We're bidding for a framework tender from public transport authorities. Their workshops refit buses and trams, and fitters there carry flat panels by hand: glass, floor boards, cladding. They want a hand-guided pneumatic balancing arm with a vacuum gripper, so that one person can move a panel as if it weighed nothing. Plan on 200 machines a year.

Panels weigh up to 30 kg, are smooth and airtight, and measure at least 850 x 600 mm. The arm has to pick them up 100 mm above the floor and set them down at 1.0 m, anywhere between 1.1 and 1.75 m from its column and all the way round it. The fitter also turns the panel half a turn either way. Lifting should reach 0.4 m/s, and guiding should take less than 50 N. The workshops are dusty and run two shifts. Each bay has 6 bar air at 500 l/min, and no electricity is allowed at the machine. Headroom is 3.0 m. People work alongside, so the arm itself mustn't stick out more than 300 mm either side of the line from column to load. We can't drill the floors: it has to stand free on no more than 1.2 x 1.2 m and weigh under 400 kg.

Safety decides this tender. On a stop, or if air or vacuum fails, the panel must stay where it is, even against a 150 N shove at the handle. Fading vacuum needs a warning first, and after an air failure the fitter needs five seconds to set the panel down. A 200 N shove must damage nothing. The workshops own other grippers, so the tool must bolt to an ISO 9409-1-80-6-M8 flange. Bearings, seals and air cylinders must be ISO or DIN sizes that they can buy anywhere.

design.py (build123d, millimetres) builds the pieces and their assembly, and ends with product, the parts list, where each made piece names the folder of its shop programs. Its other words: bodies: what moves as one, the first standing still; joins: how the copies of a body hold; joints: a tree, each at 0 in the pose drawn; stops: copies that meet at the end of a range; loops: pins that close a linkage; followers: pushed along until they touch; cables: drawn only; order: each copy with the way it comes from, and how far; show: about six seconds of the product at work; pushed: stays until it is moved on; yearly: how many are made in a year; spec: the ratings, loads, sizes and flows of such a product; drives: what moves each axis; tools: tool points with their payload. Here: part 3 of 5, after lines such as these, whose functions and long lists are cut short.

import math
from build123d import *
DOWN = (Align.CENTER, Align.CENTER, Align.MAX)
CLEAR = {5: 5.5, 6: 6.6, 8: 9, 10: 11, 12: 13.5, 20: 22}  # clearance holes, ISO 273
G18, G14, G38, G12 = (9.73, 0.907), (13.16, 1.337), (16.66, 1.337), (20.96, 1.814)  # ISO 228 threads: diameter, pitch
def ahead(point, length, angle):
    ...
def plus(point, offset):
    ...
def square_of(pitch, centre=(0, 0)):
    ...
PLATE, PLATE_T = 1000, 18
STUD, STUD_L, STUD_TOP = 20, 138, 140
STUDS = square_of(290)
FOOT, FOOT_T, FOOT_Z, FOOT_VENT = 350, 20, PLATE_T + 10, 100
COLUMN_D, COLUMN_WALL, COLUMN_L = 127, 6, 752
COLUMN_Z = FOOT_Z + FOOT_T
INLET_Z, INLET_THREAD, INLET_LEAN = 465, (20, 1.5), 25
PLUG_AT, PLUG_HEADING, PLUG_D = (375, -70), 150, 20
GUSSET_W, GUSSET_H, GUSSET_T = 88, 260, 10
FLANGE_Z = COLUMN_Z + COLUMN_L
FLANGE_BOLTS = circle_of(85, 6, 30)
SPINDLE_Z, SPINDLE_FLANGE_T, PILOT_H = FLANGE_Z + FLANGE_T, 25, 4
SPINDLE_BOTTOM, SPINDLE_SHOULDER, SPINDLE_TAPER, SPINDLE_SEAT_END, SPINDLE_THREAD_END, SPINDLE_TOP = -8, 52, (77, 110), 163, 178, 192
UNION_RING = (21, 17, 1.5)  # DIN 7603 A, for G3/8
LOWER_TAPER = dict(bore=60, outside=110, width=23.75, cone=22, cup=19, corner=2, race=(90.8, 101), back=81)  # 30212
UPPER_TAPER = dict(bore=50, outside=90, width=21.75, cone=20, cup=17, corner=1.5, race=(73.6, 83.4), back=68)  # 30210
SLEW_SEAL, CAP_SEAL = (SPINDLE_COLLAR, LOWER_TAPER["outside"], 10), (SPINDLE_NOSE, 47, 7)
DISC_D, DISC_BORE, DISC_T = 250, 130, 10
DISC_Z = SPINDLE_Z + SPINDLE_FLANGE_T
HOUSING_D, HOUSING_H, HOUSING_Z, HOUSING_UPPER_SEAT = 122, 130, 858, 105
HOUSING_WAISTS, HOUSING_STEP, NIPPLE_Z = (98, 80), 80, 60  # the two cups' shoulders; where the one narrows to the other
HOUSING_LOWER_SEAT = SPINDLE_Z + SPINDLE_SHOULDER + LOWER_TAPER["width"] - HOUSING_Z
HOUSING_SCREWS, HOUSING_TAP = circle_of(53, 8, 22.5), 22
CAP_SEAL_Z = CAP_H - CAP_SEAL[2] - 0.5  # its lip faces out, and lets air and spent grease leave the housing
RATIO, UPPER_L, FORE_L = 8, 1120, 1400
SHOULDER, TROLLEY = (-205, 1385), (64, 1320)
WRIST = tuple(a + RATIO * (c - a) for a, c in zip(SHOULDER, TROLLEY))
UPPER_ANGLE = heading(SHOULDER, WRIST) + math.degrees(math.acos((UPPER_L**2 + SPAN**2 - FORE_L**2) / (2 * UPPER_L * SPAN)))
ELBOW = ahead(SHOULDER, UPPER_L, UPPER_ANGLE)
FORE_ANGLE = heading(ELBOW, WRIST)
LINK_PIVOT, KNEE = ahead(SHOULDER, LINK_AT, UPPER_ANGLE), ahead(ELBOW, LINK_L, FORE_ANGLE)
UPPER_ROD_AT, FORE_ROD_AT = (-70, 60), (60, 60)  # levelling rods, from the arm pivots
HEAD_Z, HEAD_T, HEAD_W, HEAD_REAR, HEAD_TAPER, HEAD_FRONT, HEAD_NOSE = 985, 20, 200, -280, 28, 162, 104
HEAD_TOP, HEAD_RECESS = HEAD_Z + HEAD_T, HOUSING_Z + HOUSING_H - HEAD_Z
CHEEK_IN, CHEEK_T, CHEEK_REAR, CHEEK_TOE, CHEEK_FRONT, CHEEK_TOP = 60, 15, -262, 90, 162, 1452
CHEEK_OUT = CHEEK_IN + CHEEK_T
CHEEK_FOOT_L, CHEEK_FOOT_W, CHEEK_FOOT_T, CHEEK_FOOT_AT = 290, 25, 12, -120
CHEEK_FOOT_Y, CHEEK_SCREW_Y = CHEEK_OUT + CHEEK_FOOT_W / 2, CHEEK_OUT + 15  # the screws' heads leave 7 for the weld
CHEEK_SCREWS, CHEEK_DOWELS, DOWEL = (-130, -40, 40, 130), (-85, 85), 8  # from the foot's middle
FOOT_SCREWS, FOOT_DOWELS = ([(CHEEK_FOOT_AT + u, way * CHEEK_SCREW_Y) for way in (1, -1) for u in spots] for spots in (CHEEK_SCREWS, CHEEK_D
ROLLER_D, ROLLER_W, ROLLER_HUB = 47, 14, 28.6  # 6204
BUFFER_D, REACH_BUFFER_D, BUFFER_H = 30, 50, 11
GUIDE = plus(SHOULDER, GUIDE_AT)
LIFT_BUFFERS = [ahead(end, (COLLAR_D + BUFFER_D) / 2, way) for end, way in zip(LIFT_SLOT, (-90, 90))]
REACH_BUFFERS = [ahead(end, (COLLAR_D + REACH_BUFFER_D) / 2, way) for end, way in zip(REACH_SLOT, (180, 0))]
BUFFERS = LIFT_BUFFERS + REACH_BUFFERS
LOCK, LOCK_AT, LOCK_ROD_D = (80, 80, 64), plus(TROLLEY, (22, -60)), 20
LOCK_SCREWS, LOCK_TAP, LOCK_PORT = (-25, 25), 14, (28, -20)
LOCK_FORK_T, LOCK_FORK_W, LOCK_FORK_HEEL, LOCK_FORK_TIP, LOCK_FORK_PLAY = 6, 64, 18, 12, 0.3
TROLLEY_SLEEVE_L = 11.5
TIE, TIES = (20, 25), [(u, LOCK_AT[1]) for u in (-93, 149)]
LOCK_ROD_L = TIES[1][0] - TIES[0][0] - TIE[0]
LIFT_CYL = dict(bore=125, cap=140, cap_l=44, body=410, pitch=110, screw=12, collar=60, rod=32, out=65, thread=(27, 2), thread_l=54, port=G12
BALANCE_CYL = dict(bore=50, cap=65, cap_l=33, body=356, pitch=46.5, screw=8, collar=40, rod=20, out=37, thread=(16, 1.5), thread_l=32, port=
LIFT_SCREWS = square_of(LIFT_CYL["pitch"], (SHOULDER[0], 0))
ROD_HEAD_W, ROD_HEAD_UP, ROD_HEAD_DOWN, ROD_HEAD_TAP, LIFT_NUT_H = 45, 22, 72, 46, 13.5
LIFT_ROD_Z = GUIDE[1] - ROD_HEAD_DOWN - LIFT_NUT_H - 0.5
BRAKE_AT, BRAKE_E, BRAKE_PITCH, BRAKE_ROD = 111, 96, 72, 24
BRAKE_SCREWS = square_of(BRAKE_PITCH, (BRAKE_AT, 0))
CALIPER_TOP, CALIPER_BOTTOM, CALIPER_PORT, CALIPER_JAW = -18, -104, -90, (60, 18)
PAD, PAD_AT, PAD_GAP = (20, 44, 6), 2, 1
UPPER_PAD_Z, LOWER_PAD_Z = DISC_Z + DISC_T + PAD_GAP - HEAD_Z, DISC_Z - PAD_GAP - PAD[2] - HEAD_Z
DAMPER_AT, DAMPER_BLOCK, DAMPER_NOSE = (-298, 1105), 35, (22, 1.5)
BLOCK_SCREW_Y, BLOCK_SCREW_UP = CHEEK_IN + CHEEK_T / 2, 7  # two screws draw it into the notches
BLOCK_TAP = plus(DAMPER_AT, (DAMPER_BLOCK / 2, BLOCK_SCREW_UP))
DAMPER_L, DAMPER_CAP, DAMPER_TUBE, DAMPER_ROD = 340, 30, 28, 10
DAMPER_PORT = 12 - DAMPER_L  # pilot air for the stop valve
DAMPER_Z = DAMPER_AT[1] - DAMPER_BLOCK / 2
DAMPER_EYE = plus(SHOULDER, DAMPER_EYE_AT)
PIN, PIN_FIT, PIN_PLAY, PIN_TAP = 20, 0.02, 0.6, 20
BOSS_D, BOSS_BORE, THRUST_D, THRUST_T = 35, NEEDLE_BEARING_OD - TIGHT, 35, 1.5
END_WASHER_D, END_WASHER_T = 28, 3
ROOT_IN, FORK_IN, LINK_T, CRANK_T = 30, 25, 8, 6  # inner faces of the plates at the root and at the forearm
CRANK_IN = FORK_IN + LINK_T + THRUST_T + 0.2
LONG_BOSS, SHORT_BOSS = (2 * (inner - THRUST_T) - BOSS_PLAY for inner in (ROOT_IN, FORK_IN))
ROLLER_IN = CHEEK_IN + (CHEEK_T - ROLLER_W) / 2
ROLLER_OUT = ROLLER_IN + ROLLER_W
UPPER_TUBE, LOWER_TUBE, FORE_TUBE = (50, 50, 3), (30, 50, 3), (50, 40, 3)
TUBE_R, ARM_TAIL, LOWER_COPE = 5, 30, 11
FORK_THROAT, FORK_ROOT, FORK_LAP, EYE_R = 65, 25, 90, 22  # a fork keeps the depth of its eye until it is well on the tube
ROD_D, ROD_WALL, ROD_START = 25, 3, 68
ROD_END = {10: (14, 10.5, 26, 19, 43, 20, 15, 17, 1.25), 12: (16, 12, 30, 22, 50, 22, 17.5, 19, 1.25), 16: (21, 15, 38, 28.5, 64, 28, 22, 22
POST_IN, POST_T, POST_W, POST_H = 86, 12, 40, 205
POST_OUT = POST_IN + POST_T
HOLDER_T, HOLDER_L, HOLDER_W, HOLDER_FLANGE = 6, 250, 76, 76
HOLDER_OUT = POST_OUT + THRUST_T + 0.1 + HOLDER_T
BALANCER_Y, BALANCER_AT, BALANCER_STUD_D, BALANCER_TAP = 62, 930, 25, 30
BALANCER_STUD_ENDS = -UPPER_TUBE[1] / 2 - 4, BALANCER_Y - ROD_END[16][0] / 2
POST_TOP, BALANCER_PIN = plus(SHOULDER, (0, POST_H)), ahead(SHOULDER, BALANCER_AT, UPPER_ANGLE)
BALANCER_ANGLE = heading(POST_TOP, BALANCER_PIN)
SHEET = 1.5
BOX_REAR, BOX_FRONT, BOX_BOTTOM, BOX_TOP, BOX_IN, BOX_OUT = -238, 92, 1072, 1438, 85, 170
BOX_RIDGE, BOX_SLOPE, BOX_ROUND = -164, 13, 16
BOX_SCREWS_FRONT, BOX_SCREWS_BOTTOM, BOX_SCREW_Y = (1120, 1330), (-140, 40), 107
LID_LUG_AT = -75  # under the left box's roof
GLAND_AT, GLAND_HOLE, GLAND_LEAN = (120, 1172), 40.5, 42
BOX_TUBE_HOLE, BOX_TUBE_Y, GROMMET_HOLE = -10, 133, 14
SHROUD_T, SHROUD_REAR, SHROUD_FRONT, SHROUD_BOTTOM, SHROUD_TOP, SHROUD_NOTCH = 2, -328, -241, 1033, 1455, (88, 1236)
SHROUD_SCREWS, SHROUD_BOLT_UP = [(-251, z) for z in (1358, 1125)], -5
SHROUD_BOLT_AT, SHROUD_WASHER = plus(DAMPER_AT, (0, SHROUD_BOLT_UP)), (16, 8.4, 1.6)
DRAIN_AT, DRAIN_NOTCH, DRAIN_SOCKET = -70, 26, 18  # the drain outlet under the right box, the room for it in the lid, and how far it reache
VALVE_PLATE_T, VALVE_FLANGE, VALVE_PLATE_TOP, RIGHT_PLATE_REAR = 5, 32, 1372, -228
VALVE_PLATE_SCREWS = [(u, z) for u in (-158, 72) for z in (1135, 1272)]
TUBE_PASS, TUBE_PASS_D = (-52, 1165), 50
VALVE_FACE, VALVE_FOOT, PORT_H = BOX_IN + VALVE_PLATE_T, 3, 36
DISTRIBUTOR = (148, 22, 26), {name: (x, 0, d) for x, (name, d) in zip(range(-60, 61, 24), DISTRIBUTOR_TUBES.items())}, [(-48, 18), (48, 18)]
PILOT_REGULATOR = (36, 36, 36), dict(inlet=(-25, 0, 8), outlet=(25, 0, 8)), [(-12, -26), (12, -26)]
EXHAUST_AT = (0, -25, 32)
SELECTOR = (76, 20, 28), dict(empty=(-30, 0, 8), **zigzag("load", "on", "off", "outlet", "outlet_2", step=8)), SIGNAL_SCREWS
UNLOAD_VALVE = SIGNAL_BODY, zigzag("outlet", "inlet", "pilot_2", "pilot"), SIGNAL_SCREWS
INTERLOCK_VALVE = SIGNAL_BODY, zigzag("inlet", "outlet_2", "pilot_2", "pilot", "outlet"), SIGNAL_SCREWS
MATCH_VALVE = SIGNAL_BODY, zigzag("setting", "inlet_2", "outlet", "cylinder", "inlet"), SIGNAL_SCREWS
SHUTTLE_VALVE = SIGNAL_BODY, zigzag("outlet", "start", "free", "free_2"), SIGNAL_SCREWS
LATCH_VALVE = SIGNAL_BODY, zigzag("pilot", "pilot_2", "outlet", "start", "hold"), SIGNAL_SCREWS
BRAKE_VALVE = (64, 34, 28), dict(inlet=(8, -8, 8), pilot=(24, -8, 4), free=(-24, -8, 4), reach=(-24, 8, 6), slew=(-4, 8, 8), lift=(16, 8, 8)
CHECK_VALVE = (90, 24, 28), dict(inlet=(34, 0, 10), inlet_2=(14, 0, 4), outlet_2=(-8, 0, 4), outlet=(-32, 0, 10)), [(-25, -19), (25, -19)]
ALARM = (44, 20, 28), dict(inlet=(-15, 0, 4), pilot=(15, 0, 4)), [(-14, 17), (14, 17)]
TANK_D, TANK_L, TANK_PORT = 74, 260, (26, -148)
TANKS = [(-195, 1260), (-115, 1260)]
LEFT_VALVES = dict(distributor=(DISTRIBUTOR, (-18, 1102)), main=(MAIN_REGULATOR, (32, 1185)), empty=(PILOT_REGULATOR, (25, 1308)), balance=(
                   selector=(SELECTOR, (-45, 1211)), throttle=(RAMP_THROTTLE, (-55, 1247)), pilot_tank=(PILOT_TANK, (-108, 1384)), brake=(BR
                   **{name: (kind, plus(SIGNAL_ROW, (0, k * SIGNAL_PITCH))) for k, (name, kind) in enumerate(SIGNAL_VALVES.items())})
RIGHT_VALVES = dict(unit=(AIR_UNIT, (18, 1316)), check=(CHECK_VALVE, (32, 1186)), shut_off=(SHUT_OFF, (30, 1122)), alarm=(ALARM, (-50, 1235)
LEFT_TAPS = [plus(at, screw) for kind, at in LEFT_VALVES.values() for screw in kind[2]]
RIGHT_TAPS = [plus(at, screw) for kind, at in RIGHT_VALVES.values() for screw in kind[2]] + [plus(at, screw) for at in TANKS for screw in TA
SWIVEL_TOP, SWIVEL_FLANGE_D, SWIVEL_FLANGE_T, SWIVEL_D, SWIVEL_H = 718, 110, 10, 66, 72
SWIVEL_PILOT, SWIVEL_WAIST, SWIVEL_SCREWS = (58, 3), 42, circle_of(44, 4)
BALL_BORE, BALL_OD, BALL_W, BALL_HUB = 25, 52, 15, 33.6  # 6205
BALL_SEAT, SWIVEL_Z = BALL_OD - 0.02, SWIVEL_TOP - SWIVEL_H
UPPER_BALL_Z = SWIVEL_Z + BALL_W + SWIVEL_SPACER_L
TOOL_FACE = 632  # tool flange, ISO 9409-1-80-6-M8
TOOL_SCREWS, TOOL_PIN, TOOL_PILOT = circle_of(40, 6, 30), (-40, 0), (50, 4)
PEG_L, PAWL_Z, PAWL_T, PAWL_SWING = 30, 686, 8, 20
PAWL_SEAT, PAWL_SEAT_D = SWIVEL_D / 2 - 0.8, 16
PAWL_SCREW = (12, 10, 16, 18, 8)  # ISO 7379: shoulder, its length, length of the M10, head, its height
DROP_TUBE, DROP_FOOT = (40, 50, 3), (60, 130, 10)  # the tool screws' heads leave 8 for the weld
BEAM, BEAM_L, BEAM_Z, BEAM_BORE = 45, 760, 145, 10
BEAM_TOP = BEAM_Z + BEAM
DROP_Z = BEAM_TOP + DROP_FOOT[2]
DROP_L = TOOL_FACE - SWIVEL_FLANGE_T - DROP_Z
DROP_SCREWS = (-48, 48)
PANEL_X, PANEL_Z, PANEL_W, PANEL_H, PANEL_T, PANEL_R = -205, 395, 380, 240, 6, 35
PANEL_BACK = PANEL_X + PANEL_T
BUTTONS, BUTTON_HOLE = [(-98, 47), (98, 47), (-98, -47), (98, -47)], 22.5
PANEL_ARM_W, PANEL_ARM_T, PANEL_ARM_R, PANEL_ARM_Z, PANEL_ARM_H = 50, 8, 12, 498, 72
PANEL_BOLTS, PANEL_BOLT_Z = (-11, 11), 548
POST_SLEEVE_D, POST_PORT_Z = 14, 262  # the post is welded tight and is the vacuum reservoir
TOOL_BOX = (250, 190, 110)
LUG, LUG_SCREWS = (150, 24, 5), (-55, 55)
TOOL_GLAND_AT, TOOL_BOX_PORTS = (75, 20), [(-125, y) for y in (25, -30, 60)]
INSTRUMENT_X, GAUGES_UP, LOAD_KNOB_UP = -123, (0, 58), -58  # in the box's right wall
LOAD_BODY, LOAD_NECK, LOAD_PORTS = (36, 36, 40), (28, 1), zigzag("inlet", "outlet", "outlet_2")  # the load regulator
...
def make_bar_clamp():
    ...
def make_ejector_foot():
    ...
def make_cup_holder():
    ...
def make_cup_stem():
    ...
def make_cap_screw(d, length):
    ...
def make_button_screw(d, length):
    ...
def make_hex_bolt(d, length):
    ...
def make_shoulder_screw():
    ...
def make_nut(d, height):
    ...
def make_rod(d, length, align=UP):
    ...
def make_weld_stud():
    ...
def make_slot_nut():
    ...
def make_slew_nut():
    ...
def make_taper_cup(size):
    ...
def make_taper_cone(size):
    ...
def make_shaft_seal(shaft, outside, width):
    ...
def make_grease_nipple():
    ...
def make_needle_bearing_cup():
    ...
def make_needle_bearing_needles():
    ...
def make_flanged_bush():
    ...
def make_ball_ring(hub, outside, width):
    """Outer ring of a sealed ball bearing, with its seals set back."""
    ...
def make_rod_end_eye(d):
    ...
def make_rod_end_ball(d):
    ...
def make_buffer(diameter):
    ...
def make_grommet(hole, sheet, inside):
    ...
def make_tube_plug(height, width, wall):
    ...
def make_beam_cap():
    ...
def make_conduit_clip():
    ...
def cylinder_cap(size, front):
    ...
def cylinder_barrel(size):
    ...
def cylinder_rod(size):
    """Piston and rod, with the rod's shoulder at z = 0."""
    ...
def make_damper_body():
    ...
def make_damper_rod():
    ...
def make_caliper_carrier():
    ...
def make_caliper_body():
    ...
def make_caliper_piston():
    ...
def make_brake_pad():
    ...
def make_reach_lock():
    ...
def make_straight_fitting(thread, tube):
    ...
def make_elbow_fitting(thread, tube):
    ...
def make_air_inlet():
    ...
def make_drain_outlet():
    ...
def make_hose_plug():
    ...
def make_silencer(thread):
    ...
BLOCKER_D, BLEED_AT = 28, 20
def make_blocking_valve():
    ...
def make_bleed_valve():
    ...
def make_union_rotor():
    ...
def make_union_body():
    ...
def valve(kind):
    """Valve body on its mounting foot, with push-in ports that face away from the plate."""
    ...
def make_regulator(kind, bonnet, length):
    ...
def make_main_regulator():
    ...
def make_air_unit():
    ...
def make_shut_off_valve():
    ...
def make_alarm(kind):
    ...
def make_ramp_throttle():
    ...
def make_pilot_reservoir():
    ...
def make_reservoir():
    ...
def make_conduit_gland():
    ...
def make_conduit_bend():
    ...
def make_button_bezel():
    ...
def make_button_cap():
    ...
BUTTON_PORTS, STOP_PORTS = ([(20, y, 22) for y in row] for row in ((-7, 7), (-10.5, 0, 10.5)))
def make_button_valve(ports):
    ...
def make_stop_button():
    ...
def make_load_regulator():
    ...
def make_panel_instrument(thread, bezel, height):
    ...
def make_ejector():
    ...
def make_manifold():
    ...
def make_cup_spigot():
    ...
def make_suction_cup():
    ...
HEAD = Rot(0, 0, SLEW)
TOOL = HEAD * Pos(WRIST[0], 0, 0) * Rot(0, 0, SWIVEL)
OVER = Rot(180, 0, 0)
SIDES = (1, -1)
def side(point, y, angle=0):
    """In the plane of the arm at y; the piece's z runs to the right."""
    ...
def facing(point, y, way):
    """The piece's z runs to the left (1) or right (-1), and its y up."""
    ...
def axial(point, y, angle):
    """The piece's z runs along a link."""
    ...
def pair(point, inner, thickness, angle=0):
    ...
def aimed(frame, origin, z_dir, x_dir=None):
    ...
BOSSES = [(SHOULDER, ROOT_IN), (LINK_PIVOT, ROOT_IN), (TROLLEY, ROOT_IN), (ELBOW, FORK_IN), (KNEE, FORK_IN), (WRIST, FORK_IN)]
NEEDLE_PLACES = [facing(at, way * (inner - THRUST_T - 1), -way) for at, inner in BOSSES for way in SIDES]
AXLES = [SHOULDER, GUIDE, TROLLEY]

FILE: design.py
ROLLER_PLACES = [facing(at, way * ROLLER_IN, way) for at in AXLES for way in SIDES]
# place, left and right end of what the pin holds
PINS = [(SHOULDER, POST_OUT, -ROLLER_OUT), (GUIDE, POST_OUT, -ROLLER_OUT), (TROLLEY, ROLLER_OUT, -ROLLER_OUT), (LINK_PIVOT, ROOT_IN + LINK_T, -ROOT_IN - LINK_T),
        (ELBOW, CRANK_IN + CRANK_T, -CRANK_IN - CRANK_T), (KNEE, FORK_IN + LINK_T, -FORK_IN - LINK_T), (WRIST, FORK_IN + LINK_T, -FORK_IN - LINK_T), (POST_TOP, HOLDER_OUT, POST_IN)]
PIN_PLACES = [side(at, left + PIN_PLAY / 2) for at, left, _ in PINS]
PIN_ENDS = [facing(at, y + way * PIN_PLAY / 2, way) for at, *ends in PINS for y, way in zip(ends, SIDES)]
# the four eyes of the levelling rods: place, the way their shanks point, inner face and thickness of the plates that hold them
EYES = [(plus(SHOULDER, UPPER_ROD_AT), UPPER_ANGLE, ROOT_IN, LINK_T), (plus(ELBOW, UPPER_ROD_AT), UPPER_ANGLE + 180, CRANK_IN, CRANK_T),
        (plus(ELBOW, FORE_ROD_AT), FORE_ANGLE, CRANK_IN, CRANK_T), (plus(WRIST, FORE_ROD_AT), FORE_ANGLE + 180, FORK_IN, LINK_T)]
CLIP_PLACES = [axial(ahead(EYES[k][0], far, EYES[k][1]), 0, EYES[k][1]) for k, spots in ((0, UPPER_CLIPS), (2, FORE_CLIPS)) for far in spots]
INLET = aimed(Pos(), (0, -COLUMN_D / 2, INLET_Z), (0, -1, 0), (0, 0, -1)) * Rot(0, 0, INLET_LEAN)
HOSE_PLUG = aimed(Pos(), (*PLUG_AT, PLATE_T + PLUG_D / 2), (*ahead((0, 0), -1, PLUG_HEADING), 0))
RISER = Pos(0, 0, SPINDLE_Z + SPINDLE_BOTTOM) * OVER
UNION = Pos(0, 0, SPINDLE_Z + SPINDLE_TOP + UNION_RING[2])
TAPERS = [Pos(0, 0, HOUSING_Z + HOUSING_LOWER_SEAT) * OVER, Pos(0, 0, HOUSING_Z + HOUSING_UPPER_SEAT)]
LIFTER = HEAD * Pos(SHOULDER[0], 0, HEAD_Z)
BLOCKER = LIFTER * Pos(LIFT_CYL["cap"] / 2, 0, -LIFT_CYL["cap_l"] / 2) * Rot(0, 90, 0)
BLEED = aimed(BLOCKER, (0, -BLOCKER_D / 2, BLEED_AT), (0, -1, 0))
BRAKE = HEAD * Pos(BRAKE_AT, 0, HEAD_Z)
BRAKE_ELBOW = aimed(BRAKE, (BRAKE_E / 2, 0, CALIPER_PORT), (1, 0, 0), (0, 0, 1))
REACH_LOCK = HEAD * Pos(LOCK_AT[0], 0, LOCK_AT[1])
LOCK_FITTING = REACH_LOCK * Pos(*LOCK_PORT, -LOCK[2] / 2) * OVER
TIE_PLACES = [aimed(HEAD, (u, 0, z), (way, 0, 0), (0, 0, 1)) for (u, z), way in zip(TIES, (-1, 1))]
DAMPER = HEAD * Pos(DAMPER_AT[0], 0, DAMPER_Z)
DAMPER_ELBOW = aimed(DAMPER, (0, DAMPER_CAP / 2, DAMPER_PORT), (0, 1, 0), (0, 0, 1))
DAMPER_ROD_END = axial(plus(DAMPER_EYE, (0, -ROD_END[10][4] - 5)), 0, 90)
HOLDER = side(POST_TOP, HOLDER_OUT, BALANCER_ANGLE)
BALANCER = axial(ahead(POST_TOP, HOLDER_L + BALANCE_CYL["body"], BALANCER_ANGLE), BALANCER_Y, BALANCER_ANGLE) * Rot(0, 0, -90)
BALANCER_ROD_END = axial(ahead(BALANCER_PIN, -ROD_END[16][4] - 8, BALANCER_ANGLE), BALANCER_Y, BALANCER_ANGLE)
BALANCER_ELBOW = aimed(BALANCER, (BALANCE_CYL["cap"] / 2, 0, -BALANCE_CYL["cap_l"] / 2), (1, 0, 0), (0, 1, 0))
LEFT = {name: facing(at, VALVE_FACE, 1) for name, (_, at) in LEFT_VALVES.items()}
RIGHT = {name: facing(at, -VALVE_FACE, -1) for name, (_, at) in RIGHT_VALVES.items()}
TANK_PLACES = [facing(at, -VALVE_FACE, -1) for at in TANKS]
DRAIN = aimed(HEAD, (DRAIN_AT, -BOX_SCREW_Y, BOX_BOTTOM + SHEET), (0, 0, -1), (0, -1, 0))
HEAD_GLAND = aimed(HEAD, (BOX_REAR, *GLAND_AT), (-1, 0, 0), (0, 0, 1)) * Rot(0, 0, -GLAND_LEAN)
ROOF_GROMMET = side(box_roof(BOX_TUBE_HOLE)[0], BOX_TUBE_Y, -BOX_SLOPE) * Rot(-90, 0, 0)
LID_LUG = side(under_roof(LID_LUG_AT), BOX_OUT - SHEET - LUG[1] / 2, -BOX_SLOPE) * Rot(90, 0, 0)
COVER_SCREWS = [place for way in SIDES for place in [aimed(HEAD, (BOX_FRONT, way * BOX_SCREW_Y, z), (1, 0, 0)) for z in BOX_SCREWS_FRONT]
                + [HEAD * Pos(u, way * BOX_SCREW_Y, BOX_BOTTOM) * OVER for u in BOX_SCREWS_BOTTOM]] + [LID_LUG * Pos(along, 0, -SHEET) * OVER for along in LUG_SCREWS]
PAWL = aimed(HEAD, (WRIST[0] + PAWL_SEAT, 0, PAWL_Z), (1, 0, 0), (0, 1, 0))
PANEL = aimed(TOOL, (PANEL_X, 0, PANEL_Z), (1, 0, 0), (0, 1, 0))
BEHIND_PANEL = {name: PANEL * Pos(*at, PANEL_T) for name, (_, at) in TOOL_VALVES.items()}
BUTTON_FRONTS = [PANEL * Pos(*at) * OVER for at in BUTTONS]
BUTTON_BACKS = [PANEL * Pos(x, y, PANEL_T) * Rot(0, 0, 180 * (x > 0)) for x, y in BUTTONS]
TOOL_GLAND = PANEL * Pos(*TOOL_GLAND_AT, PANEL_T + TOOL_BOX[2]) * Rot(0, 0, 90 - TOOL_GLAND_LEAN)
GAUGE, VACUUM_GAUGE, LOAD_KNOB = (aimed(TOOL, (INSTRUMENT_X, -TOOL_BOX[0] / 2, PANEL_Z + up), (0, -1, 0), (1, 0, 0)) for up in (*GAUGES_UP, LOAD_KNOB_UP))
HELD_INDICATOR, WARNING_INDICATOR = (PANEL * Pos(*at) * OVER for at in INDICATORS)
FLOOR_GROMMETS = [TOOL * Pos(*at, PANEL_Z - TOOL_BOX[1] / 2) * OVER for at in TOOL_BOX_PORTS]
POST_FITTING = aimed(TOOL, (0, -DROP_TUBE[1] / 2, POST_PORT_Z), (0, -1, 0))
EJECTOR_PLACE = TOOL * Pos(0, EJECTOR_Y, BEAM_TOP + EJECTOR_FOOT[2])
MANIFOLD_PLACE = TOOL * Pos(0, MANIFOLD_Y, BEAM_TOP)
TOP_NUTS = [MANIFOLD_Y + y for y in MANIFOLD_SCREWS] + list(DROP_SCREWS) + [EJECTOR_Y + y for y in EJECTOR_FEET]
BOTTOM_NUTS = [way * CUP_Y + y for way in (-1, 1) for y in BAR_SCREWS]
CUPS = [TOOL * Pos(a * CUP_X, b * CUP_Y, 0) for a in SIDES for b in SIDES]


def each(piece, places):
    return [place * piece for place in places]


if __name__ == "__main__":
    assembly = Compound(children=[
        Pos(0, 0, 0) * make_floor_plate(),  # Floor plate-1
        *each(make_rod(STUD, STUD_L, DOWN), [Pos(*at, STUD_TOP) for at in STUDS]),  # Foot stud
        *each(make_nut(20, 10), [Pos(*at, PLATE_T) for at in STUDS]),  # Levelling nut
        Pos(0, 0, FOOT_Z) * make_foot(),  # Foot-1
        *each(sleeve(37, 21, 3, 0), [Pos(*at, COLUMN_Z) for at in STUDS]),  # Foot washer
        *each(make_nut(20, 18), [Pos(*at, COLUMN_Z + 3) for at in STUDS]),  # Foot nut
        Pos(0, 0, COLUMN_Z) * make_column(),  # Column-1
        *each(make_gusset(), [Rot(0, 0, turn) * Pos(COLUMN_D / 2, GUSSET_T / 2, COLUMN_Z) * Rot(90, 0, 0) for turn in range(45, 360, 90)]),  # Gusset
        Pos(0, 0, FLANGE_Z) * make_column_flange(),  # Column flange-1
        INLET * make_air_inlet(),  # Air inlet-1
        HOSE_PLUG * make_hose_plug(),  # Hose plug-1
        Pos(0, 0, SPINDLE_Z) * make_spindle_flange(),  # Spindle flange-1
        Pos(0, 0, SPINDLE_Z) * make_spindle(),  # Spindle-1
        RISER * make_straight_fitting(G38, 10),  # Riser fitting-1
        Pos(0, 0, DISC_Z) * make_brake_disc(),  # Brake disc-1
        *each(make_hex_bolt(12, 70), [Pos(*at, DISC_Z + DISC_T) for at in FLANGE_BOLTS]),  # Flange bolt
        *each(make_nut(12, 10.8), [Pos(*at, FLANGE_Z) * OVER for at in FLANGE_BOLTS]),  # Flange nut
        HEAD * Pos(0, 0, HOUSING_Z) * make_slew_housing(),  # Slew housing-1
        TAPERS[0] * make_taper_cup(LOWER_TAPER),  # Lower bearing cup-1
        TAPERS[0] * make_taper_cone(LOWER_TAPER),  # Lower bearing cone-1
        TAPERS[1] * make_taper_cup(UPPER_TAPER),  # Slew bearing cup-1
        TAPERS[1] * make_taper_cone(UPPER_TAPER),  # Slew bearing cone-1
        Pos(0, 0, HOUSING_Z + 1) * make_shaft_seal(*SLEW_SEAL),  # Slew seal-1
        TAPERS[1] * Pos(0, 0, UPPER_TAPER["width"]) * make_slew_nut(),  # Slew lock nut-1
        aimed(HEAD, (0, -HOUSING_D / 2, HOUSING_Z + NIPPLE_Z), (0, -1, 0)) * make_grease_nipple(),  # Grease nipple-1
        HEAD * Pos(0, 0, HEAD_Z) * make_head_plate(),  # Head plate-1
        *each(make_cap_screw(8, 35), [HEAD * Pos(*at, HEAD_TOP) for at in HOUSING_SCREWS]),  # Housing screw
        HEAD * Pos(0, 0, HEAD_TOP) * make_bearing_cap(),  # Bearing cap-1
        HEAD * Pos(0, 0, HEAD_TOP + CAP_SEAL_Z) * make_shaft_seal(*CAP_SEAL),  # Cap seal-1
        Pos(0, 0, SPINDLE_Z + SPINDLE_TOP) * sleeve(*UNION_RING, lead=0),  # Union sealing ring-1
        UNION * make_union_rotor(),  # Rotary union stem-1
        HEAD * UNION * make_union_body(),  # Rotary union body-1
        BRAKE * make_caliper_carrier(),  # Caliper carrier-1
        BRAKE * make_caliper_body(),  # Caliper body-1
        BRAKE * make_caliper_piston(),  # Caliper piston-1
        *each(make_brake_pad(), [BRAKE * Pos(PAD_AT, 0, z) for z in (UPPER_PAD_Z, LOWER_PAD_Z)]),  # Brake pad
        *each(make_cap_screw(10, 35), [HEAD * Pos(*at, HEAD_TOP) for at in BRAKE_SCREWS]),  # Brake screw
        *each(make_elbow_fitting(G18, 8), [BRAKE_ELBOW, DAMPER_ELBOW]),  # Small elbow
        LIFTER * cylinder_cap(LIFT_CYL, True),  # Lift cylinder front cap-1
        LIFTER * cylinder_barrel(LIFT_CYL),  # Lift cylinder barrel-1
        LIFTER * cylinder_cap(LIFT_CYL, False),  # Lift cylinder rear cap-1
        HEAD * Pos(SHOULDER[0], 0, LIFT_ROD_Z) * cylinder_rod(LIFT_CYL),  # Lift cylinder rod-1
        *each(make_hex_bolt(12, 35), [HEAD * Pos(*at, HEAD_TOP) for at in LIFT_SCREWS]),  # Lift cylinder screw
        BLOCKER * make_blocking_valve(),  # Blocking valve-1
        BLEED * make_bleed_valve(),  # Bleed valve-1
        BLOCKER * Pos(LIFT_CYL["body"] - LIFT_CYL["cap_l"], 0, 0) * make_silencer(G12),  # Lift silencer-1
        *each(make_cheek(), pair((0, 0), CHEEK_IN, CHEEK_T)),  # Cheek
        *each(make_cheek_foot(), [HEAD * Pos(CHEEK_FOOT_AT, way * CHEEK_FOOT_Y, HEAD_TOP) * Rot(0, 0, 90 - 90 * way) for way in SIDES]),  # Cheek foot
        *each(make_rod(DOWEL, 24), [HEAD * Pos(*at, HEAD_TOP - 13) for at in FOOT_DOWELS]),  # Cheek dowel
        *each(make_cap_screw(10, 30), [HEAD * Pos(*at, HEAD_TOP + CHEEK_FOOT_T) for at in FOOT_SCREWS]),  # Cheek screw
        *each(make_tie_bar(), TIE_PLACES),  # Tie bar
        *each(make_cap_screw(8, 30), [facing(at, way * CHEEK_OUT, way) for at in TIES for way in SIDES]),  # Tie screw
        TIE_PLACES[1] * Pos(0, 0, -TIE[0] / 2) * OVER * tapped_bar(LOCK_ROD_D, LOCK_ROD_L),  # Lock rod-1
        *each(make_cap_screw(8, 35), [place * Pos(0, 0, TIE[0] / 2) for place in TIE_PLACES]),  # Lock rod screw with thread lock
        REACH_LOCK * make_reach_lock(),  # Reach lock-1
        LOCK_FITTING * make_straight_fitting(G18, 6),  # Lock fitting-1
        *each(make_lock_fork(), pair(LOCK_AT, LOCK[1] / 2, LOCK_FORK_T)),  # Lock fork
        *each(make_cap_screw(8, 16), [facing(plus(LOCK_AT, (x, 0)), way * (LOCK[1] / 2 + LOCK_FORK_T), way) for x in LOCK_SCREWS for way in SIDES]),  # Fork screw with thread lock
        *each(make_buffer(BUFFER_D), [facing(at, way * CHEEK_IN, -way) for way in SIDES for at in LIFT_BUFFERS]),  # Stop buffer
        *each(make_buffer(REACH_BUFFER_D), [facing(at, way * CHEEK_IN, -way) for way in SIDES for at in REACH_BUFFERS]),  # Reach buffer

        *each(make_cap_screw(6, 16), [facing(at, way * (CHEEK_IN - BUFFER_H + 7), -way) for way in SIDES for at in BUFFERS]),  # Buffer screw
        HEAD * Pos(DAMPER_AT[0], 0, DAMPER_AT[1]) * make_damper_block(),  # Damper block-1
        *each(make_cap_screw(8, 50), [aimed(HEAD, (BLOCK_TAP[0] - DAMPER_BLOCK, way * BLOCK_SCREW_Y, BLOCK_TAP[1]), (-1, 0, 0)) for way in SIDES]),  # Block screw with thread lock
        DAMPER * make_damper_body(),  # Damper cylinder-1
        DAMPER_ROD_END * make_damper_rod(),  # Damper rod-1
        DAMPER_ROD_END * make_nut(10, 5),  # Damper lock nut-1
        side(DAMPER_EYE, 0, -90) * make_rod_end_eye(10),  # Damper eye-1
        side(DAMPER_EYE, 0) * make_rod_end_ball(10),  # Damper ball-1
        *each(make_damper_spacer(), [facing(DAMPER_EYE, way * ROOT_IN, -way) for way in SIDES]),  # Damper spacer
        facing(DAMPER_EYE, ROOT_IN + LINK_T, 1) * make_cap_screw(10, 90),  # Damper bolt-1
        facing(DAMPER_EYE, -ROOT_IN - LINK_T, -1) * make_nut(10, 8.4),  # Damper nut with thread lock-1
        aimed(HEAD, (SHROUD_REAR, 0, 0), (1, 0, 0), (0, 1, 0)) * make_shroud(),  # Shroud-1
        *each(sleeve(*SHROUD_WASHER, lead=0), [facing(SHROUD_BOLT_AT, way * (CHEEK_OUT + SHROUD_T), way) for way in SIDES]),  # Shroud washer
        *each(make_cap_screw(8, 20), [facing(SHROUD_BOLT_AT, way * (CHEEK_OUT + SHROUD_T + SHROUD_WASHER[2]), way) for way in SIDES]),  # Shroud bolt
        *each(make_cap_screw(6, 16), [facing(at, way * (CHEEK_OUT + SHROUD_T), way) for at in SHROUD_SCREWS for way in SIDES]),  # Shroud screw
        *each(sleeve(12, 6.4, BOX_IN - CHEEK_OUT, 0), [facing(at, way * CHEEK_OUT, way) for way in SIDES for at in VALVE_PLATE_SCREWS]),  # Valve plate spacer
        side((0, 0), BOX_IN) * make_left_valve_plate(),  # Left valve plate-1
        side((0, 0), -BOX_IN) * make_right_valve_plate(),  # Right valve plate-1
        *each(make_cap_screw(6, 25), [facing(at, way * VALVE_FACE, way) for way in SIDES for at in VALVE_PLATE_SCREWS]),  # Valve plate screw
        *each(make_grommet(TUBE_PASS_D, VALVE_PLATE_T, 44), [facing(TUBE_PASS, way * VALVE_FACE, way) for way in SIDES]),  # Large grommet
        LEFT["distributor"] * valve(DISTRIBUTOR),  # Air distributor-1
        LEFT["main"] * make_main_regulator(),  # Main regulator-1
        aimed(LEFT["main"], EXHAUST_AT, (0, -1, 0), (1, 0, 0)) * make_silencer(G14),  # Exhaust throttle-1
        *each(make_regulator(PILOT_REGULATOR, 28, 38), [LEFT["empty"], LEFT["balance"]]),  # Pilot regulator
        LEFT["selector"] * valve(SELECTOR),  # Selector valve-1
        LEFT["unload"] * valve(UNLOAD_VALVE),  # Unload valve-1
        LEFT["throttle"] * make_ramp_throttle(),  # Ramp throttle-1
        LEFT["pilot_tank"] * make_pilot_reservoir(),  # Pilot reservoir-1
        LEFT["latch"] * valve(LATCH_VALVE),  # Latch valve-1
        LEFT["shuttle"] * valve(SHUTTLE_VALVE),  # Shuttle valve-1
        LEFT["match"] * valve(MATCH_VALVE),  # Match valve-1
        LEFT["interlock"] * valve(INTERLOCK_VALVE),  # Interlock valve-1
        LEFT["brake"] * valve(BRAKE_VALVE),  # Brake valve-1
        RIGHT["unit"] * make_air_unit(),  # Air preparation unit-1
        RIGHT["check"] * valve(CHECK_VALVE),  # Check valve-1
        RIGHT["shut_off"] * make_shut_off_valve(),  # Shut-off valve-1
        RIGHT["alarm"] * make_alarm(ALARM),  # Air alarm-1
        DRAIN * make_drain_outlet(),  # Drain outlet-1
        *each(make_reservoir(), TANK_PLACES),  # Air reservoir
        TANK_PLACES[0] * Pos(10 - TANK_PORT[0], TANK_PORT[1], TANK_D / 2 + 2) * Rot(0, -90, 0) * make_rod(10.4, 20),  # Drain plug-1
        *each(make_button_screw(5, 8), [facing(at, way * (VALVE_FACE + VALVE_FOOT), way) for way, taps in zip(SIDES, (LEFT_TAPS, RIGHT_TAPS)) for at in taps]),  # Valve screw with thread lock
        side((0, 0), BOX_OUT) * make_left_lid(),  # Left lid-1
        side((0, 0), BOX_OUT - SHEET) * make_left_band(),  # Left band-1
        side((0, 0), -BOX_OUT) * make_right_lid(),  # Right lid-1
        side((0, 0), -BOX_IN) * make_right_band(),  # Right band-1
        *each(make_button_screw(5, 8), COVER_SCREWS),  # Cover screw
        *each(make_grommet(GROMMET_HOLE, SHEET, 9), [ROOF_GROMMET, *FLOOR_GROMMETS]),  # Small grommet
        HEAD_GLAND * make_conduit_bend(),  # Conduit bend-1
        *each(make_nut(40, 5), [place * Pos(0, 0, -SHEET) * OVER for place in (HEAD_GLAND, TOOL_GLAND, GAUGE, VACUUM_GAUGE)]),  # Gland nut
        HEAD * Pos(GUIDE[0], 0, GUIDE[1] - ROD_HEAD_DOWN) * OVER * make_nut(27, LIFT_NUT_H),  # Lift rod nut-1
        HEAD * Pos(GUIDE[0], 0, GUIDE[1]) * make_rod_head(),  # Rod head-1
        *each(make_carriage_plate(), pair(SHOULDER, ROOT_IN, LINK_T)),  # Carriage plate
        *each(make_guide_collar(), [facing(at, way * (ROOT_IN + LINK_T), way) for at in AXLES[:2] for way in SIDES]),  # Guide collar
        *each(make_trolley_sleeve(), [facing(TROLLEY, way * (ROOT_IN + LINK_T), way) for way in SIDES]),  # Trolley sleeve
        *each(make_trolley_collar(), [facing(TROLLEY, way * (ROOT_IN + LINK_T + TROLLEY_SLEEVE_L), way) for way in SIDES]),  # Trolley collar
        *each(sleeve(ROLLER_HUB, PIN, ROLLER_W, 0), ROLLER_PLACES),  # Roller inner ring
        *each(make_ball_ring(ROLLER_HUB, ROLLER_D, ROLLER_W), ROLLER_PLACES),  # Roller outer ring
        *each(make_post_spacer(), [side(at, POST_IN) for at in AXLES[:2]]),  # Post spacer
        side(SHOULDER, POST_OUT) * make_balancer_post(),  # Balancer post-1
        *each(make_carriage_axle(), PIN_PLACES[:2]),  # Carriage axle
        PIN_PLACES[2] * make_trolley_axle(),  # Trolley axle-1
        PIN_PLACES[3] * make_link_pin(),  # Link pin-1
        PIN_PLACES[4] * make_elbow_pin(),  # Elbow pin-1
        *each(make_fork_pin(), PIN_PLACES[5:7]),  # Fork pin
        PIN_PLACES[7] * make_holder_pin(),  # Holder pin-1
        *each(sleeve(END_WASHER_D, CLEAR[8], END_WASHER_T, 0), PIN_ENDS),  # End washer
        *each(make_hex_bolt(8, 20), [place * Pos(0, 0, END_WASHER_T) for place in PIN_ENDS[:14]]),  # Pin screw with thread lock
        *each(make_hex_bolt(8, 12), [place * Pos(0, 0, END_WASHER_T) for place in PIN_ENDS[14:]]),  # Short pin screw with thread lock
        *each(make_needle_bearing_cup(), NEEDLE_PLACES),  # Needle bearing cup
        *each(make_needle_bearing_needles(), NEEDLE_PLACES),  # Needle bearing needles
        *each(sleeve(THRUST_D, PIN + 0.2, THRUST_T, 0), [facing(at, way * inner, -way) for at, inner in BOSSES for way in SIDES]),  # Thrust washer
        *each(make_flanged_bush(), [facing(ELBOW, way * CRANK_IN, -way) for way in SIDES] + [HOLDER * Pos(0, 0, HOLDER_T)]),  # Flanged bush
        side(SHOULDER, 0, UPPER_ANGLE) * make_upper_arm(),  # Upper arm-1
        side(TROLLEY, 0, UPPER_ANGLE) * make_lower_arm(),  # Lower arm-1
        side(ELBOW, 0, FORE_ANGLE) * make_forearm(),  # Forearm-1
        *each(make_long_boss(), [side(at, LONG_BOSS / 2) for at, _ in BOSSES[:3]]),  # Long boss
        *each(make_short_boss(), [side(at, SHORT_BOSS / 2) for at, _ in BOSSES[3:]]),  # Short boss
        *each(make_upper_fork(), pair(ELBOW, FORK_IN, LINK_T, UPPER_ANGLE)),  # Upper fork
        *each(make_lower_fork(), pair(KNEE, FORK_IN, LINK_T, UPPER_ANGLE)),  # Lower fork
        *each(make_tube_plug(*UPPER_TUBE), [aimed(side(SHOULDER, 0, UPPER_ANGLE), (x, 0, 0), (way, 0, 0), (0, 1, 0)) for x, way in ((-ARM_TAIL, -1), (UPPER_L - FORK_THROAT, 1))]),  # Upper arm plug
        aimed(side(KNEE, 0, UPPER_ANGLE), (-FORK_THROAT, 0, 0), (1, 0, 0), (0, 1, 0)) * make_tube_plug(*LOWER_TUBE),  # Lower arm plug-1
        *each(make_tube_plug(*FORE_TUBE), [aimed(side(at, 0, FORE_ANGLE), (way * ARM_TAIL, 0, 0), (way, 0, 0), (0, 1, 0)) for at, way in ((ELBOW, -1), (WRIST, 1))]),  # Forearm plug
        *each(make_link(), pair(LINK_PIVOT, ROOT_IN, LINK_T, FORE_ANGLE)),  # Link
        *each(make_crank(), pair(ELBOW, CRANK_IN, CRANK_T)),  # Crank
        axial(ahead(EYES[0][0], ROD_START, UPPER_ANGLE), 0, UPPER_ANGLE) * make_upper_levelling_rod(),  # Upper levelling rod-1
        axial(ahead(EYES[2][0], ROD_START, FORE_ANGLE), 0, FORE_ANGLE) * make_forearm_levelling_rod(),  # Forearm levelling rod-1
        *each(make_rod_stud(), [axial(ahead(at, ROD_START, angle), 0, angle + 180) for at, angle, *_ in EYES]),  # Rod stud
        *each(make_nut(12, 6), [axial(ahead(at, ROD_END[12][4], angle), 0, angle) for at, angle, *_ in EYES]),  # Rod lock nut
        *each(make_rod_end_eye(12), [side(at, 0, angle) for at, angle, *_ in EYES]),  # Levelling eye
        *each(make_rod_end_ball(12), [side(at, 0) for at, *_ in EYES]),  # Levelling ball
        *each(make_carriage_spacer(), [facing(EYES[0][0], way * ROOT_IN, -way) for way in SIDES]),  # Carriage spacer
        *each(make_crank_spacer(), [facing(at, way * CRANK_IN, -way) for at, *_ in EYES[1:3] for way in SIDES]),  # Crank spacer
        *each(make_wrist_spacer(), [facing(EYES[3][0], way * FORK_IN, -way) for way in SIDES]),  # Wrist spacer
        facing(EYES[0][0], ROOT_IN + LINK_T, 1) * make_cap_screw(12, 90),  # Carriage eye bolt-1
        *each(make_cap_screw(12, 100), [facing(at, CRANK_IN + CRANK_T, 1) for at, *_ in EYES[1:3]]),  # Crank eye bolt
        facing(EYES[3][0], FORK_IN + LINK_T, 1) * make_cap_screw(12, 80),  # Wrist eye bolt-1
        *each(make_nut(12, 10.8), [facing(at, -inner - thickness, -1) for at, _, inner, thickness in EYES]),  # Eye nut with thread lock
        *each(make_conduit_clip(), CLIP_PLACES),  # Conduit clip
        HOLDER * make_balancer_holder(),  # Balancer holder-1
        BALANCER * cylinder_cap(BALANCE_CYL, True),  # Balancer front cap-1
        BALANCER * cylinder_barrel(BALANCE_CYL),  # Balancer barrel-1
        BALANCER * cylinder_cap(BALANCE_CYL, False),  # Balancer rear cap-1
        BALANCER_ROD_END * cylinder_rod(BALANCE_CYL),  # Balancer rod-1
        *each(make_cap_screw(8, 20), [BALANCER * Pos(*at, -BALANCE_CYL["body"] - HOLDER_T) * OVER for at in square_of(BALANCE_CYL["pitch"])]),  # Balancer screw
        BALANCER_ELBOW * make_elbow_fitting(G14, 8),  # Balancer elbow-1
        aimed(BALANCER, (BALANCE_CYL["cap"] / 2, 0, BALANCE_CYL["cap_l"] / 2 - BALANCE_CYL["body"]), (1, 0, 0)) * make_silencer(G14),  # Balancer silencer-1
        BALANCER_ROD_END * make_nut(16, 8),  # Balancer lock nut-1
        side(BALANCER_PIN, BALANCER_Y, BALANCER_ANGLE + 180) * make_rod_end_eye(16),  # Balancer eye-1
        side(BALANCER_PIN, BALANCER_Y) * make_rod_end_ball(16),  # Balancer ball-1
        facing(BALANCER_PIN, BALANCER_STUD_ENDS[0], 1) * make_balancer_stud(),  # Balancer stud-1
        facing(BALANCER_PIN, BALANCER_Y + ROD_END[16][0] / 2, 1) * make_cap_screw(16, 45),  # Balancer eye screw with thread lock-1
        *each(make_wrist_plate(), pair(WRIST, FORK_IN, LINK_T)),  # Wrist plate
        HEAD * Pos(WRIST[0], 0, SWIVEL_TOP) * make_wrist_flange(),  # Wrist flange-1
        HEAD * Pos(WRIST[0], 0, SWIVEL_Z) * make_swivel_housing(),  # Swivel housing-1
        *each(make_cap_screw(8, 20), [HEAD * Pos(WRIST[0] + x, y, SWIVEL_TOP + SWIVEL_FLANGE_T) for x, y in SWIVEL_SCREWS]),  # Swivel screw
        *each(make_ball_ring(BALL_HUB, BALL_OD, BALL_W), [TOOL * Pos(0, 0, z) for z in (SWIVEL_Z, UPPER_BALL_Z)]),  # Swivel outer ring
        *each(sleeve(BALL_HUB, BALL_BORE, BALL_W, 0), [TOOL * Pos(0, 0, z) for z in (SWIVEL_Z, UPPER_BALL_Z)]),  # Swivel inner ring
        TOOL * Pos(0, 0, TOOL_FACE) * make_swivel_shaft(),  # Swivel shaft-1
        TOOL * Pos(0, 0, SWIVEL_Z + BALL_W) * make_swivel_spacer(),  # Swivel spacer-1
        TOOL * Pos(0, 0, UPPER_BALL_Z + BALL_W) * sleeve(37, 21, 3, 0),  # Swivel washer-1
        TOOL * Pos(0, 0, UPPER_BALL_Z + BALL_W + 3) * make_nut(20, 18),  # Swivel nut with thread lock-1
        TOOL * Pos(*TOOL_PIN, TOOL_FACE - 7) * make_rod(DOWEL, PEG_L),  # Tool dowel-1
        PAWL * Pos(0, 0, PAWL_SCREW[1] - PAWL_T - 0.5) * make_stop_pawl(),  # Stop pawl-1
        PAWL * make_shoulder_screw(),  # Pawl screw with thread lock-1
        TOOL * Pos(0, 0, DROP_Z + DROP_L) * make_post_flange(),  # Post flange-1
        *each(make_cap_screw(8, 20), [TOOL * Pos(*at, DROP_Z + DROP_L) * OVER for at in TOOL_SCREWS]),  # Tool screw
        TOOL * Pos(0, 0, DROP_Z) * make_drop_post(),  # Drop post-1
        POST_FITTING * make_straight_fitting(G18, 8),  # Post fitting-1
        TOOL * Pos(0, 0, BEAM_TOP) * make_post_foot(),  # Post foot-1
        *each(make_cap_screw(8, 20), [TOOL * Pos(0, y, DROP_Z) for y in DROP_SCREWS]),  # Post screw
        PANEL * make_handle_panel(),  # Handle panel-1
        TOOL * Pos(PANEL_BACK, 0, PANEL_ARM_Z) * make_panel_arm(),  # Panel arm-1
        *each(make_hex_bolt(8, 60), [aimed(TOOL, (-DROP_TUBE[0] / 2 - PANEL_ARM_T, y, PANEL_BOLT_Z), (-1, 0, 0)) for y in PANEL_BOLTS]),  # Panel bolt
        *each(make_post_sleeve(), [aimed(TOOL, (-DROP_TUBE[0] / 2, y, PANEL_BOLT_Z), (1, 0, 0)) for y in PANEL_BOLTS]),  # Post sleeve
        *each(make_nut(8, 6.8), [aimed(TOOL, (DROP_TUBE[0] / 2, y, PANEL_BOLT_Z), (1, 0, 0)) for y in PANEL_BOLTS]),  # Panel nut
        *each(make_box_lug(), [aimed(TOOL, (PANEL_BACK + LUG[1] / 2, way * (TOOL_BOX[0] / 2 - SHEET), PANEL_Z), (0, -way, 0), (0, 0, 1)) for way in SIDES] + [LID_LUG]),  # Box lug
        PANEL * Pos(0, 0, PANEL_T + TOOL_BOX[2]) * Rot(0, 180, 0) * make_tool_box(),  # Tool box-1
        *each(make_button_screw(5, 8), [aimed(TOOL, (PANEL_BACK + LUG[1] / 2, way * TOOL_BOX[0] / 2, PANEL_Z + z), (0, way, 0)) for way in SIDES for z in LUG_SCREWS]),  # Tool box screw
        BUTTON_FRONTS[0] * make_button_bezel(),  # Stop bezel-1
        BUTTON_FRONTS[0] * make_stop_button(),  # Stop button-1
        BUTTON_BACKS[0] * make_button_valve(STOP_PORTS),  # Stop valve-1
        *each(make_button_bezel(), BUTTON_FRONTS[1:]),  # Button bezel
        BUTTON_FRONTS[1] * make_button_cap(),  # Start button-1
        BUTTON_FRONTS[2] * make_button_cap(),  # Release button-1
        BUTTON_FRONTS[3] * make_button_cap(),  # Grip button-1
        *each(make_button_valve(BUTTON_PORTS), BUTTON_BACKS[1:]),  # Button valve
        *each(make_weld_stud(), [PANEL * Pos(*at, PANEL_T) for at in PANEL_STUDS]),  # Weld stud
        BEHIND_PANEL["tool_distributor"] * valve(TOOL_DISTRIBUTOR),  # Tool distributor-1
        BEHIND_PANEL["grip"] * valve(GRIP_VALVE),  # Grip valve-1
        BEHIND_PANEL["vacuum"] * valve(VACUUM_VALVE),  # Vacuum valve-1
        BEHIND_PANEL["guard"] * valve(GUARD_VALVE),  # Guard valve-1
        BEHIND_PANEL["sense"] * valve(SENSE_VALVE),  # Sense valve-1
        BEHIND_PANEL["release"] * valve(RELEASE_VALVE),  # Release valve-1
        BEHIND_PANEL["warning"] * make_alarm(VACUUM_ALARM),  # Vacuum alarm-1
        *each(make_nut(5, 4.7), [PANEL * Pos(*at, PANEL_T + VALVE_FOOT) for at in PANEL_STUDS]),  # Logic nut
        GAUGE * make_panel_instrument(40, 46, 6),  # Pressure gauge-1
        VACUUM_GAUGE * make_panel_instrument(40, 46, 6),  # Vacuum gauge-1
        HELD_INDICATOR * make_panel_instrument(INDICATOR_THREAD[0], 14, 3),  # Load indicator-1
        WARNING_INDICATOR * make_panel_instrument(INDICATOR_THREAD[0], 14, 3),  # Warning indicator-1
        LOAD_KNOB * make_load_regulator(),  # Load regulator-1
        LOAD_KNOB * make_nut(LOAD_NECK[0], 4),  # Regulator nut-1
        TOOL_GLAND * make_conduit_gland(),  # Conduit elbow-1
        TOOL * Pos(0, -BEAM_L / 2, BEAM_Z + BEAM / 2) * Rot(-90, 0, 0) * make_beam(),  # Beam-1
        *each(make_beam_cap(), [TOOL * Pos(0, way * BEAM_L / 2, BEAM_Z + BEAM / 2) * Rot(-90 * way, 0, 0) for way in SIDES]),  # Beam cap
        *each(make_slot_nut(), [TOOL * Pos(0, y, BEAM_TOP) for y in TOP_NUTS] + [TOOL * Pos(0, y, BEAM_Z) * OVER for y in BOTTOM_NUTS]),  # Slot nut
        *each(make_bar_clamp(), [TOOL * Pos(0, way * CUP_Y, BAR_Z + BAR_T) for way in SIDES]),  # Bar clamp
        *each(make_cross_bar(), [TOOL * Pos(0, way * CUP_Y, BAR_Z) for way in SIDES]),  # Cross bar
        *each(make_cap_screw(8, 35), [TOOL * Pos(0, y, BAR_Z) * OVER for y in BOTTOM_NUTS]),  # Bar screw
        *each(make_cup_holder(), [place * Pos(0, 0, BAR_Z - HOLDER_H) for place in CUPS]),  # Cup holder
        *each(make_cup_stem(), [place * Pos(0, 0, STEM_Z) for place in CUPS]),  # Cup stem
        *each(make_nut(16, 14.8), [place * Pos(0, 0, BAR_Z + BAR_T) for place in CUPS]),  # Stem nut
        *each(make_straight_fitting(G18, 8), [place * Pos(0, 0, STEM_Z + STEM_L) for place in CUPS]),  # Stem fitting
        *each(make_cup_spigot(), [place * Pos(0, 0, STEM_Z) for place in CUPS]),  # Cup spigot
        *each(make_suction_cup(), [place * Pos(0, 0, STEM_Z) for place in CUPS]),  # Suction cup
        *each(make_ejector_foot(), [EJECTOR_PLACE * Pos(0, y, -EJECTOR_FOOT[2]) for y in EJECTOR_FEET]),  # Ejector foot
        EJECTOR_PLACE * make_ejector(),  # Vacuum ejector-1
        *each(make_cap_screw(8, 80), [EJECTOR_PLACE * Pos(0, y, 26) for y in EJECTOR_FEET]),  # Ejector screw
        MANIFOLD_PLACE * make_manifold(),  # Vacuum manifold-1
        *each(make_cap_screw(8, 40), [MANIFOLD_PLACE * Pos(0, y, MANIFOLD[2]) for y in MANIFOLD_SCREWS]),  # Manifold screw
    ])


# Parts list

YELLOW, RED, ZINC, BLACK, SILVER = "#f2a60d paint", "#b8281e paint", "zinc steel", "blackened steel", "anodised aluminium"
S235, S355, DC01, PIN_STEEL, ALUMINIUM = "mild steel S235", "structural steel S355", "steel DC01", "case-hardening steel 16MnCr5", "aluminium 6061-T6"


def thread(size, start, end, male=False):
    """From start to end: points, or heights on the piece's axis."""
    start, end = ([0, 0, at] if isinstance(at, (int, float)) else list(at) for at in (start, end))
    return {"male": male, "d": size[0], "pitch": size[1], "from": start, "to": end}


def made(material, finish, *names):
    return {name: {"folder": name.lower().replace(" ", "_"), "material": material, "finish": finish} for name in names}


def standard(finish, sizes):
    return {name: {"bought": size, "finish": finish} for name, size in sizes.items()}


def bought(what, material, finish, grams, *threads):
    return {"bought": what, "material": material, "finish": finish, "grams": grams, **({"threads": list(threads)} if threads else {})}


def cap_threads(size, front):
    face, way = (0, -1) if front else (-size["body"], 1)
    screw, port = (size["screw"], {8: 1.25, 12: 1.75}[size["screw"]]), face + way * size["cap_l"] / 2
    return ([thread(screw, (*at, face), (*at, face + 20 * way)) for at in square_of(size["pitch"])]
            + [thread(size["port"], (size["cap"] / 2, 0, port), (size["cap"] / 2 - 14, 0, port))])


def rod_end(d, eye, ball, grams):
    what, length, depth = f"female rod end M{d} x {ROD_END[d][8]}, ISO 8139, bore {d}", *ROD_END[d][4:6]
    return {eye: bought(what, "steel", ZINC, grams[0], thread((d, ROD_END[d][8]), (length, 0, 0), (length - depth, 0, 0))), ball: bought(what, "bearing steel", "chrome", grams[1])}


LIFTER_NAME = "low-friction ISO air cylinder 125 x 250, rod 32, 6880 N pull at 6 bar"
BALANCER_NAME = "low-friction ISO air cylinder 50 x 250, rod 20, 990 N pull at 6 bar"
BRAKE_NAME = "floating brake caliper for a 10 mm disc with its spring-applied, air-released cylinder, 5000 N on two sintered pads, open at 4 bar, G1/8"
LOCK_NAME = "rod clamping unit with guide bushes and a hardened 20 mm rod tapped M8, spring-applied and air-released, holds 2000 N both ways, open at 4 bar, G1/8"
DAMPER_NAME = ("sealed hydraulic speed check 25 x 280, rod 10, 6000 N (160 bar), with an internal bypass whose flow limiter passes 3 l/min either way and drags under 200 N below that, "
               "a make-up chamber, and a spring-closed stop valve that 4 bar of pilot air or its button opens")
UNION_NAME, NEEDLE_NAME = "rotary air union G3/8, 10 mm tube, 10 bar", "drawn cup needle bearing HK2016, 20 x 26 x 16"
LOWER_TAPER_NAME, UPPER_TAPER_NAME = "taper roller bearing 30212, 60 x 110 x 23.75", "taper roller bearing 30210, 50 x 90 x 21.75"
CUP_NAME, BUTTON_NAME = "vacuum suction cup 100 mm, flat, nitrile, G1/4 male, 265 N", "push button head 22 mm for a pneumatic valve"
STOP_NAME = "latching mushroom head 30 mm, twist release, for a 22 mm pneumatic valve"
DARK, NYLON, RUBBER = "#2c353d paint", "black plastic", "black rubber"

PIECES = {
    **made(S235, "#5d565c steel", "Floor plate"),
    **made(S235, YELLOW, "Foot", "Column", "Gusset", "Column flange", "Cheek foot", "Damper block", "Wrist flange", "Post flange", "Drop post", "Post foot", "Handle panel",
           "Panel arm", "Post sleeve", "Box lug", "Balancer holder", "Left valve plate", "Right valve plate"),
    **made(S355, YELLOW, "Spindle flange", "Head plate", "Cheek", "Carriage plate", "Rod head", "Balancer post", "Balancer stud", "Upper arm", "Lower arm", "Forearm", "Long boss",
           "Short boss", "Upper fork", "Lower fork", "Link", "Crank", "Upper levelling rod", "Forearm levelling rod", "Rod stud", "Wrist plate"),
    **made(S355, "ground steel", "Spindle"),
    **made("steel C45", YELLOW, "Slew housing", "Swivel housing", "Swivel shaft"),
    **made(DC01, YELLOW, "Shroud", "Left lid", "Right lid", "Left band", "Right band", "Tool box"),
    **made(S355, ZINC, "Stop pawl", "Lock fork"),
    **made(S235, ZINC, "Tie bar"),
    **made("stainless steel 304", "stainless steel", "Brake disc"),
    **made(PIN_STEEL, "ground steel", "Carriage axle", "Trolley axle", "Link pin", "Elbow pin", "Fork pin", "Holder pin"),
    **made("free-cutting steel 11SMnPb30", ZINC, "Trolley sleeve", "Post spacer", "Carriage spacer", "Damper spacer", "Crank spacer", "Wrist spacer", "Swivel spacer", "Cup stem"),
    **made("acetal (POM)", NYLON, "Guide collar", "Trolley collar"),
    **made(ALUMINIUM, SILVER, "Bearing cap"),
    **made("aluminium 6063-T6", SILVER, "Beam"),
    **made(ALUMINIUM, RED, "Cross bar", "Bar clamp", "Cup holder", "Ejector foot"),

    **standard(BLACK, {
        "Foot stud": f"ROD M20x{STUD_L}", "Levelling nut": "ISO4035 M20", "Foot nut": "ISO4032 M20", "Flange bolt": "ISO4017 M12x70", "Flange nut": "ISO4032 M12",
        "Housing screw": "ISO4762 M8x35", "Brake screw": "ISO4762 M10x35", "Lift cylinder screw": "ISO4017 M12x35",
        "Cheek dowel": "ISO2338 8x24", "Cheek screw": "ISO4762 M10x30", "Tie screw": "ISO4762 M8x30", "Buffer screw": "ISO4762 M6x16", "Damper bolt": "ISO4762 M10x90",
        "Damper nut with thread lock": "ISO4032 M10", "Valve plate screw": "ISO4762 M6x25", "Pin screw with thread lock": "ISO4017 M8x20", "Short pin screw with thread lock": "ISO4017 M8x12",
        "Carriage eye bolt": "ISO4762 M12x90", "Crank eye bolt": "ISO4762 M12x100", "Wrist eye bolt": "ISO4762 M12x80", "Eye nut with thread lock": "ISO4032 M12",
        "Balancer screw": "ISO4762 M8x20", "Balancer eye screw with thread lock": "ISO4762 M16x45", "Swivel screw": "ISO4762 M8x20", "Tool screw": "ISO4762 M8x20",
        "Post screw": "ISO4762 M8x20", "Bar screw": "ISO4762 M8x35", "Ejector screw": "ISO4762 M8x80", "Manifold screw": "ISO4762 M8x40",
        "Lock rod screw with thread lock": "ISO4762 M8x35", "Fork screw with thread lock": "ISO4762 M8x16", "Block screw with thread lock": "ISO4762 M8x50"}),
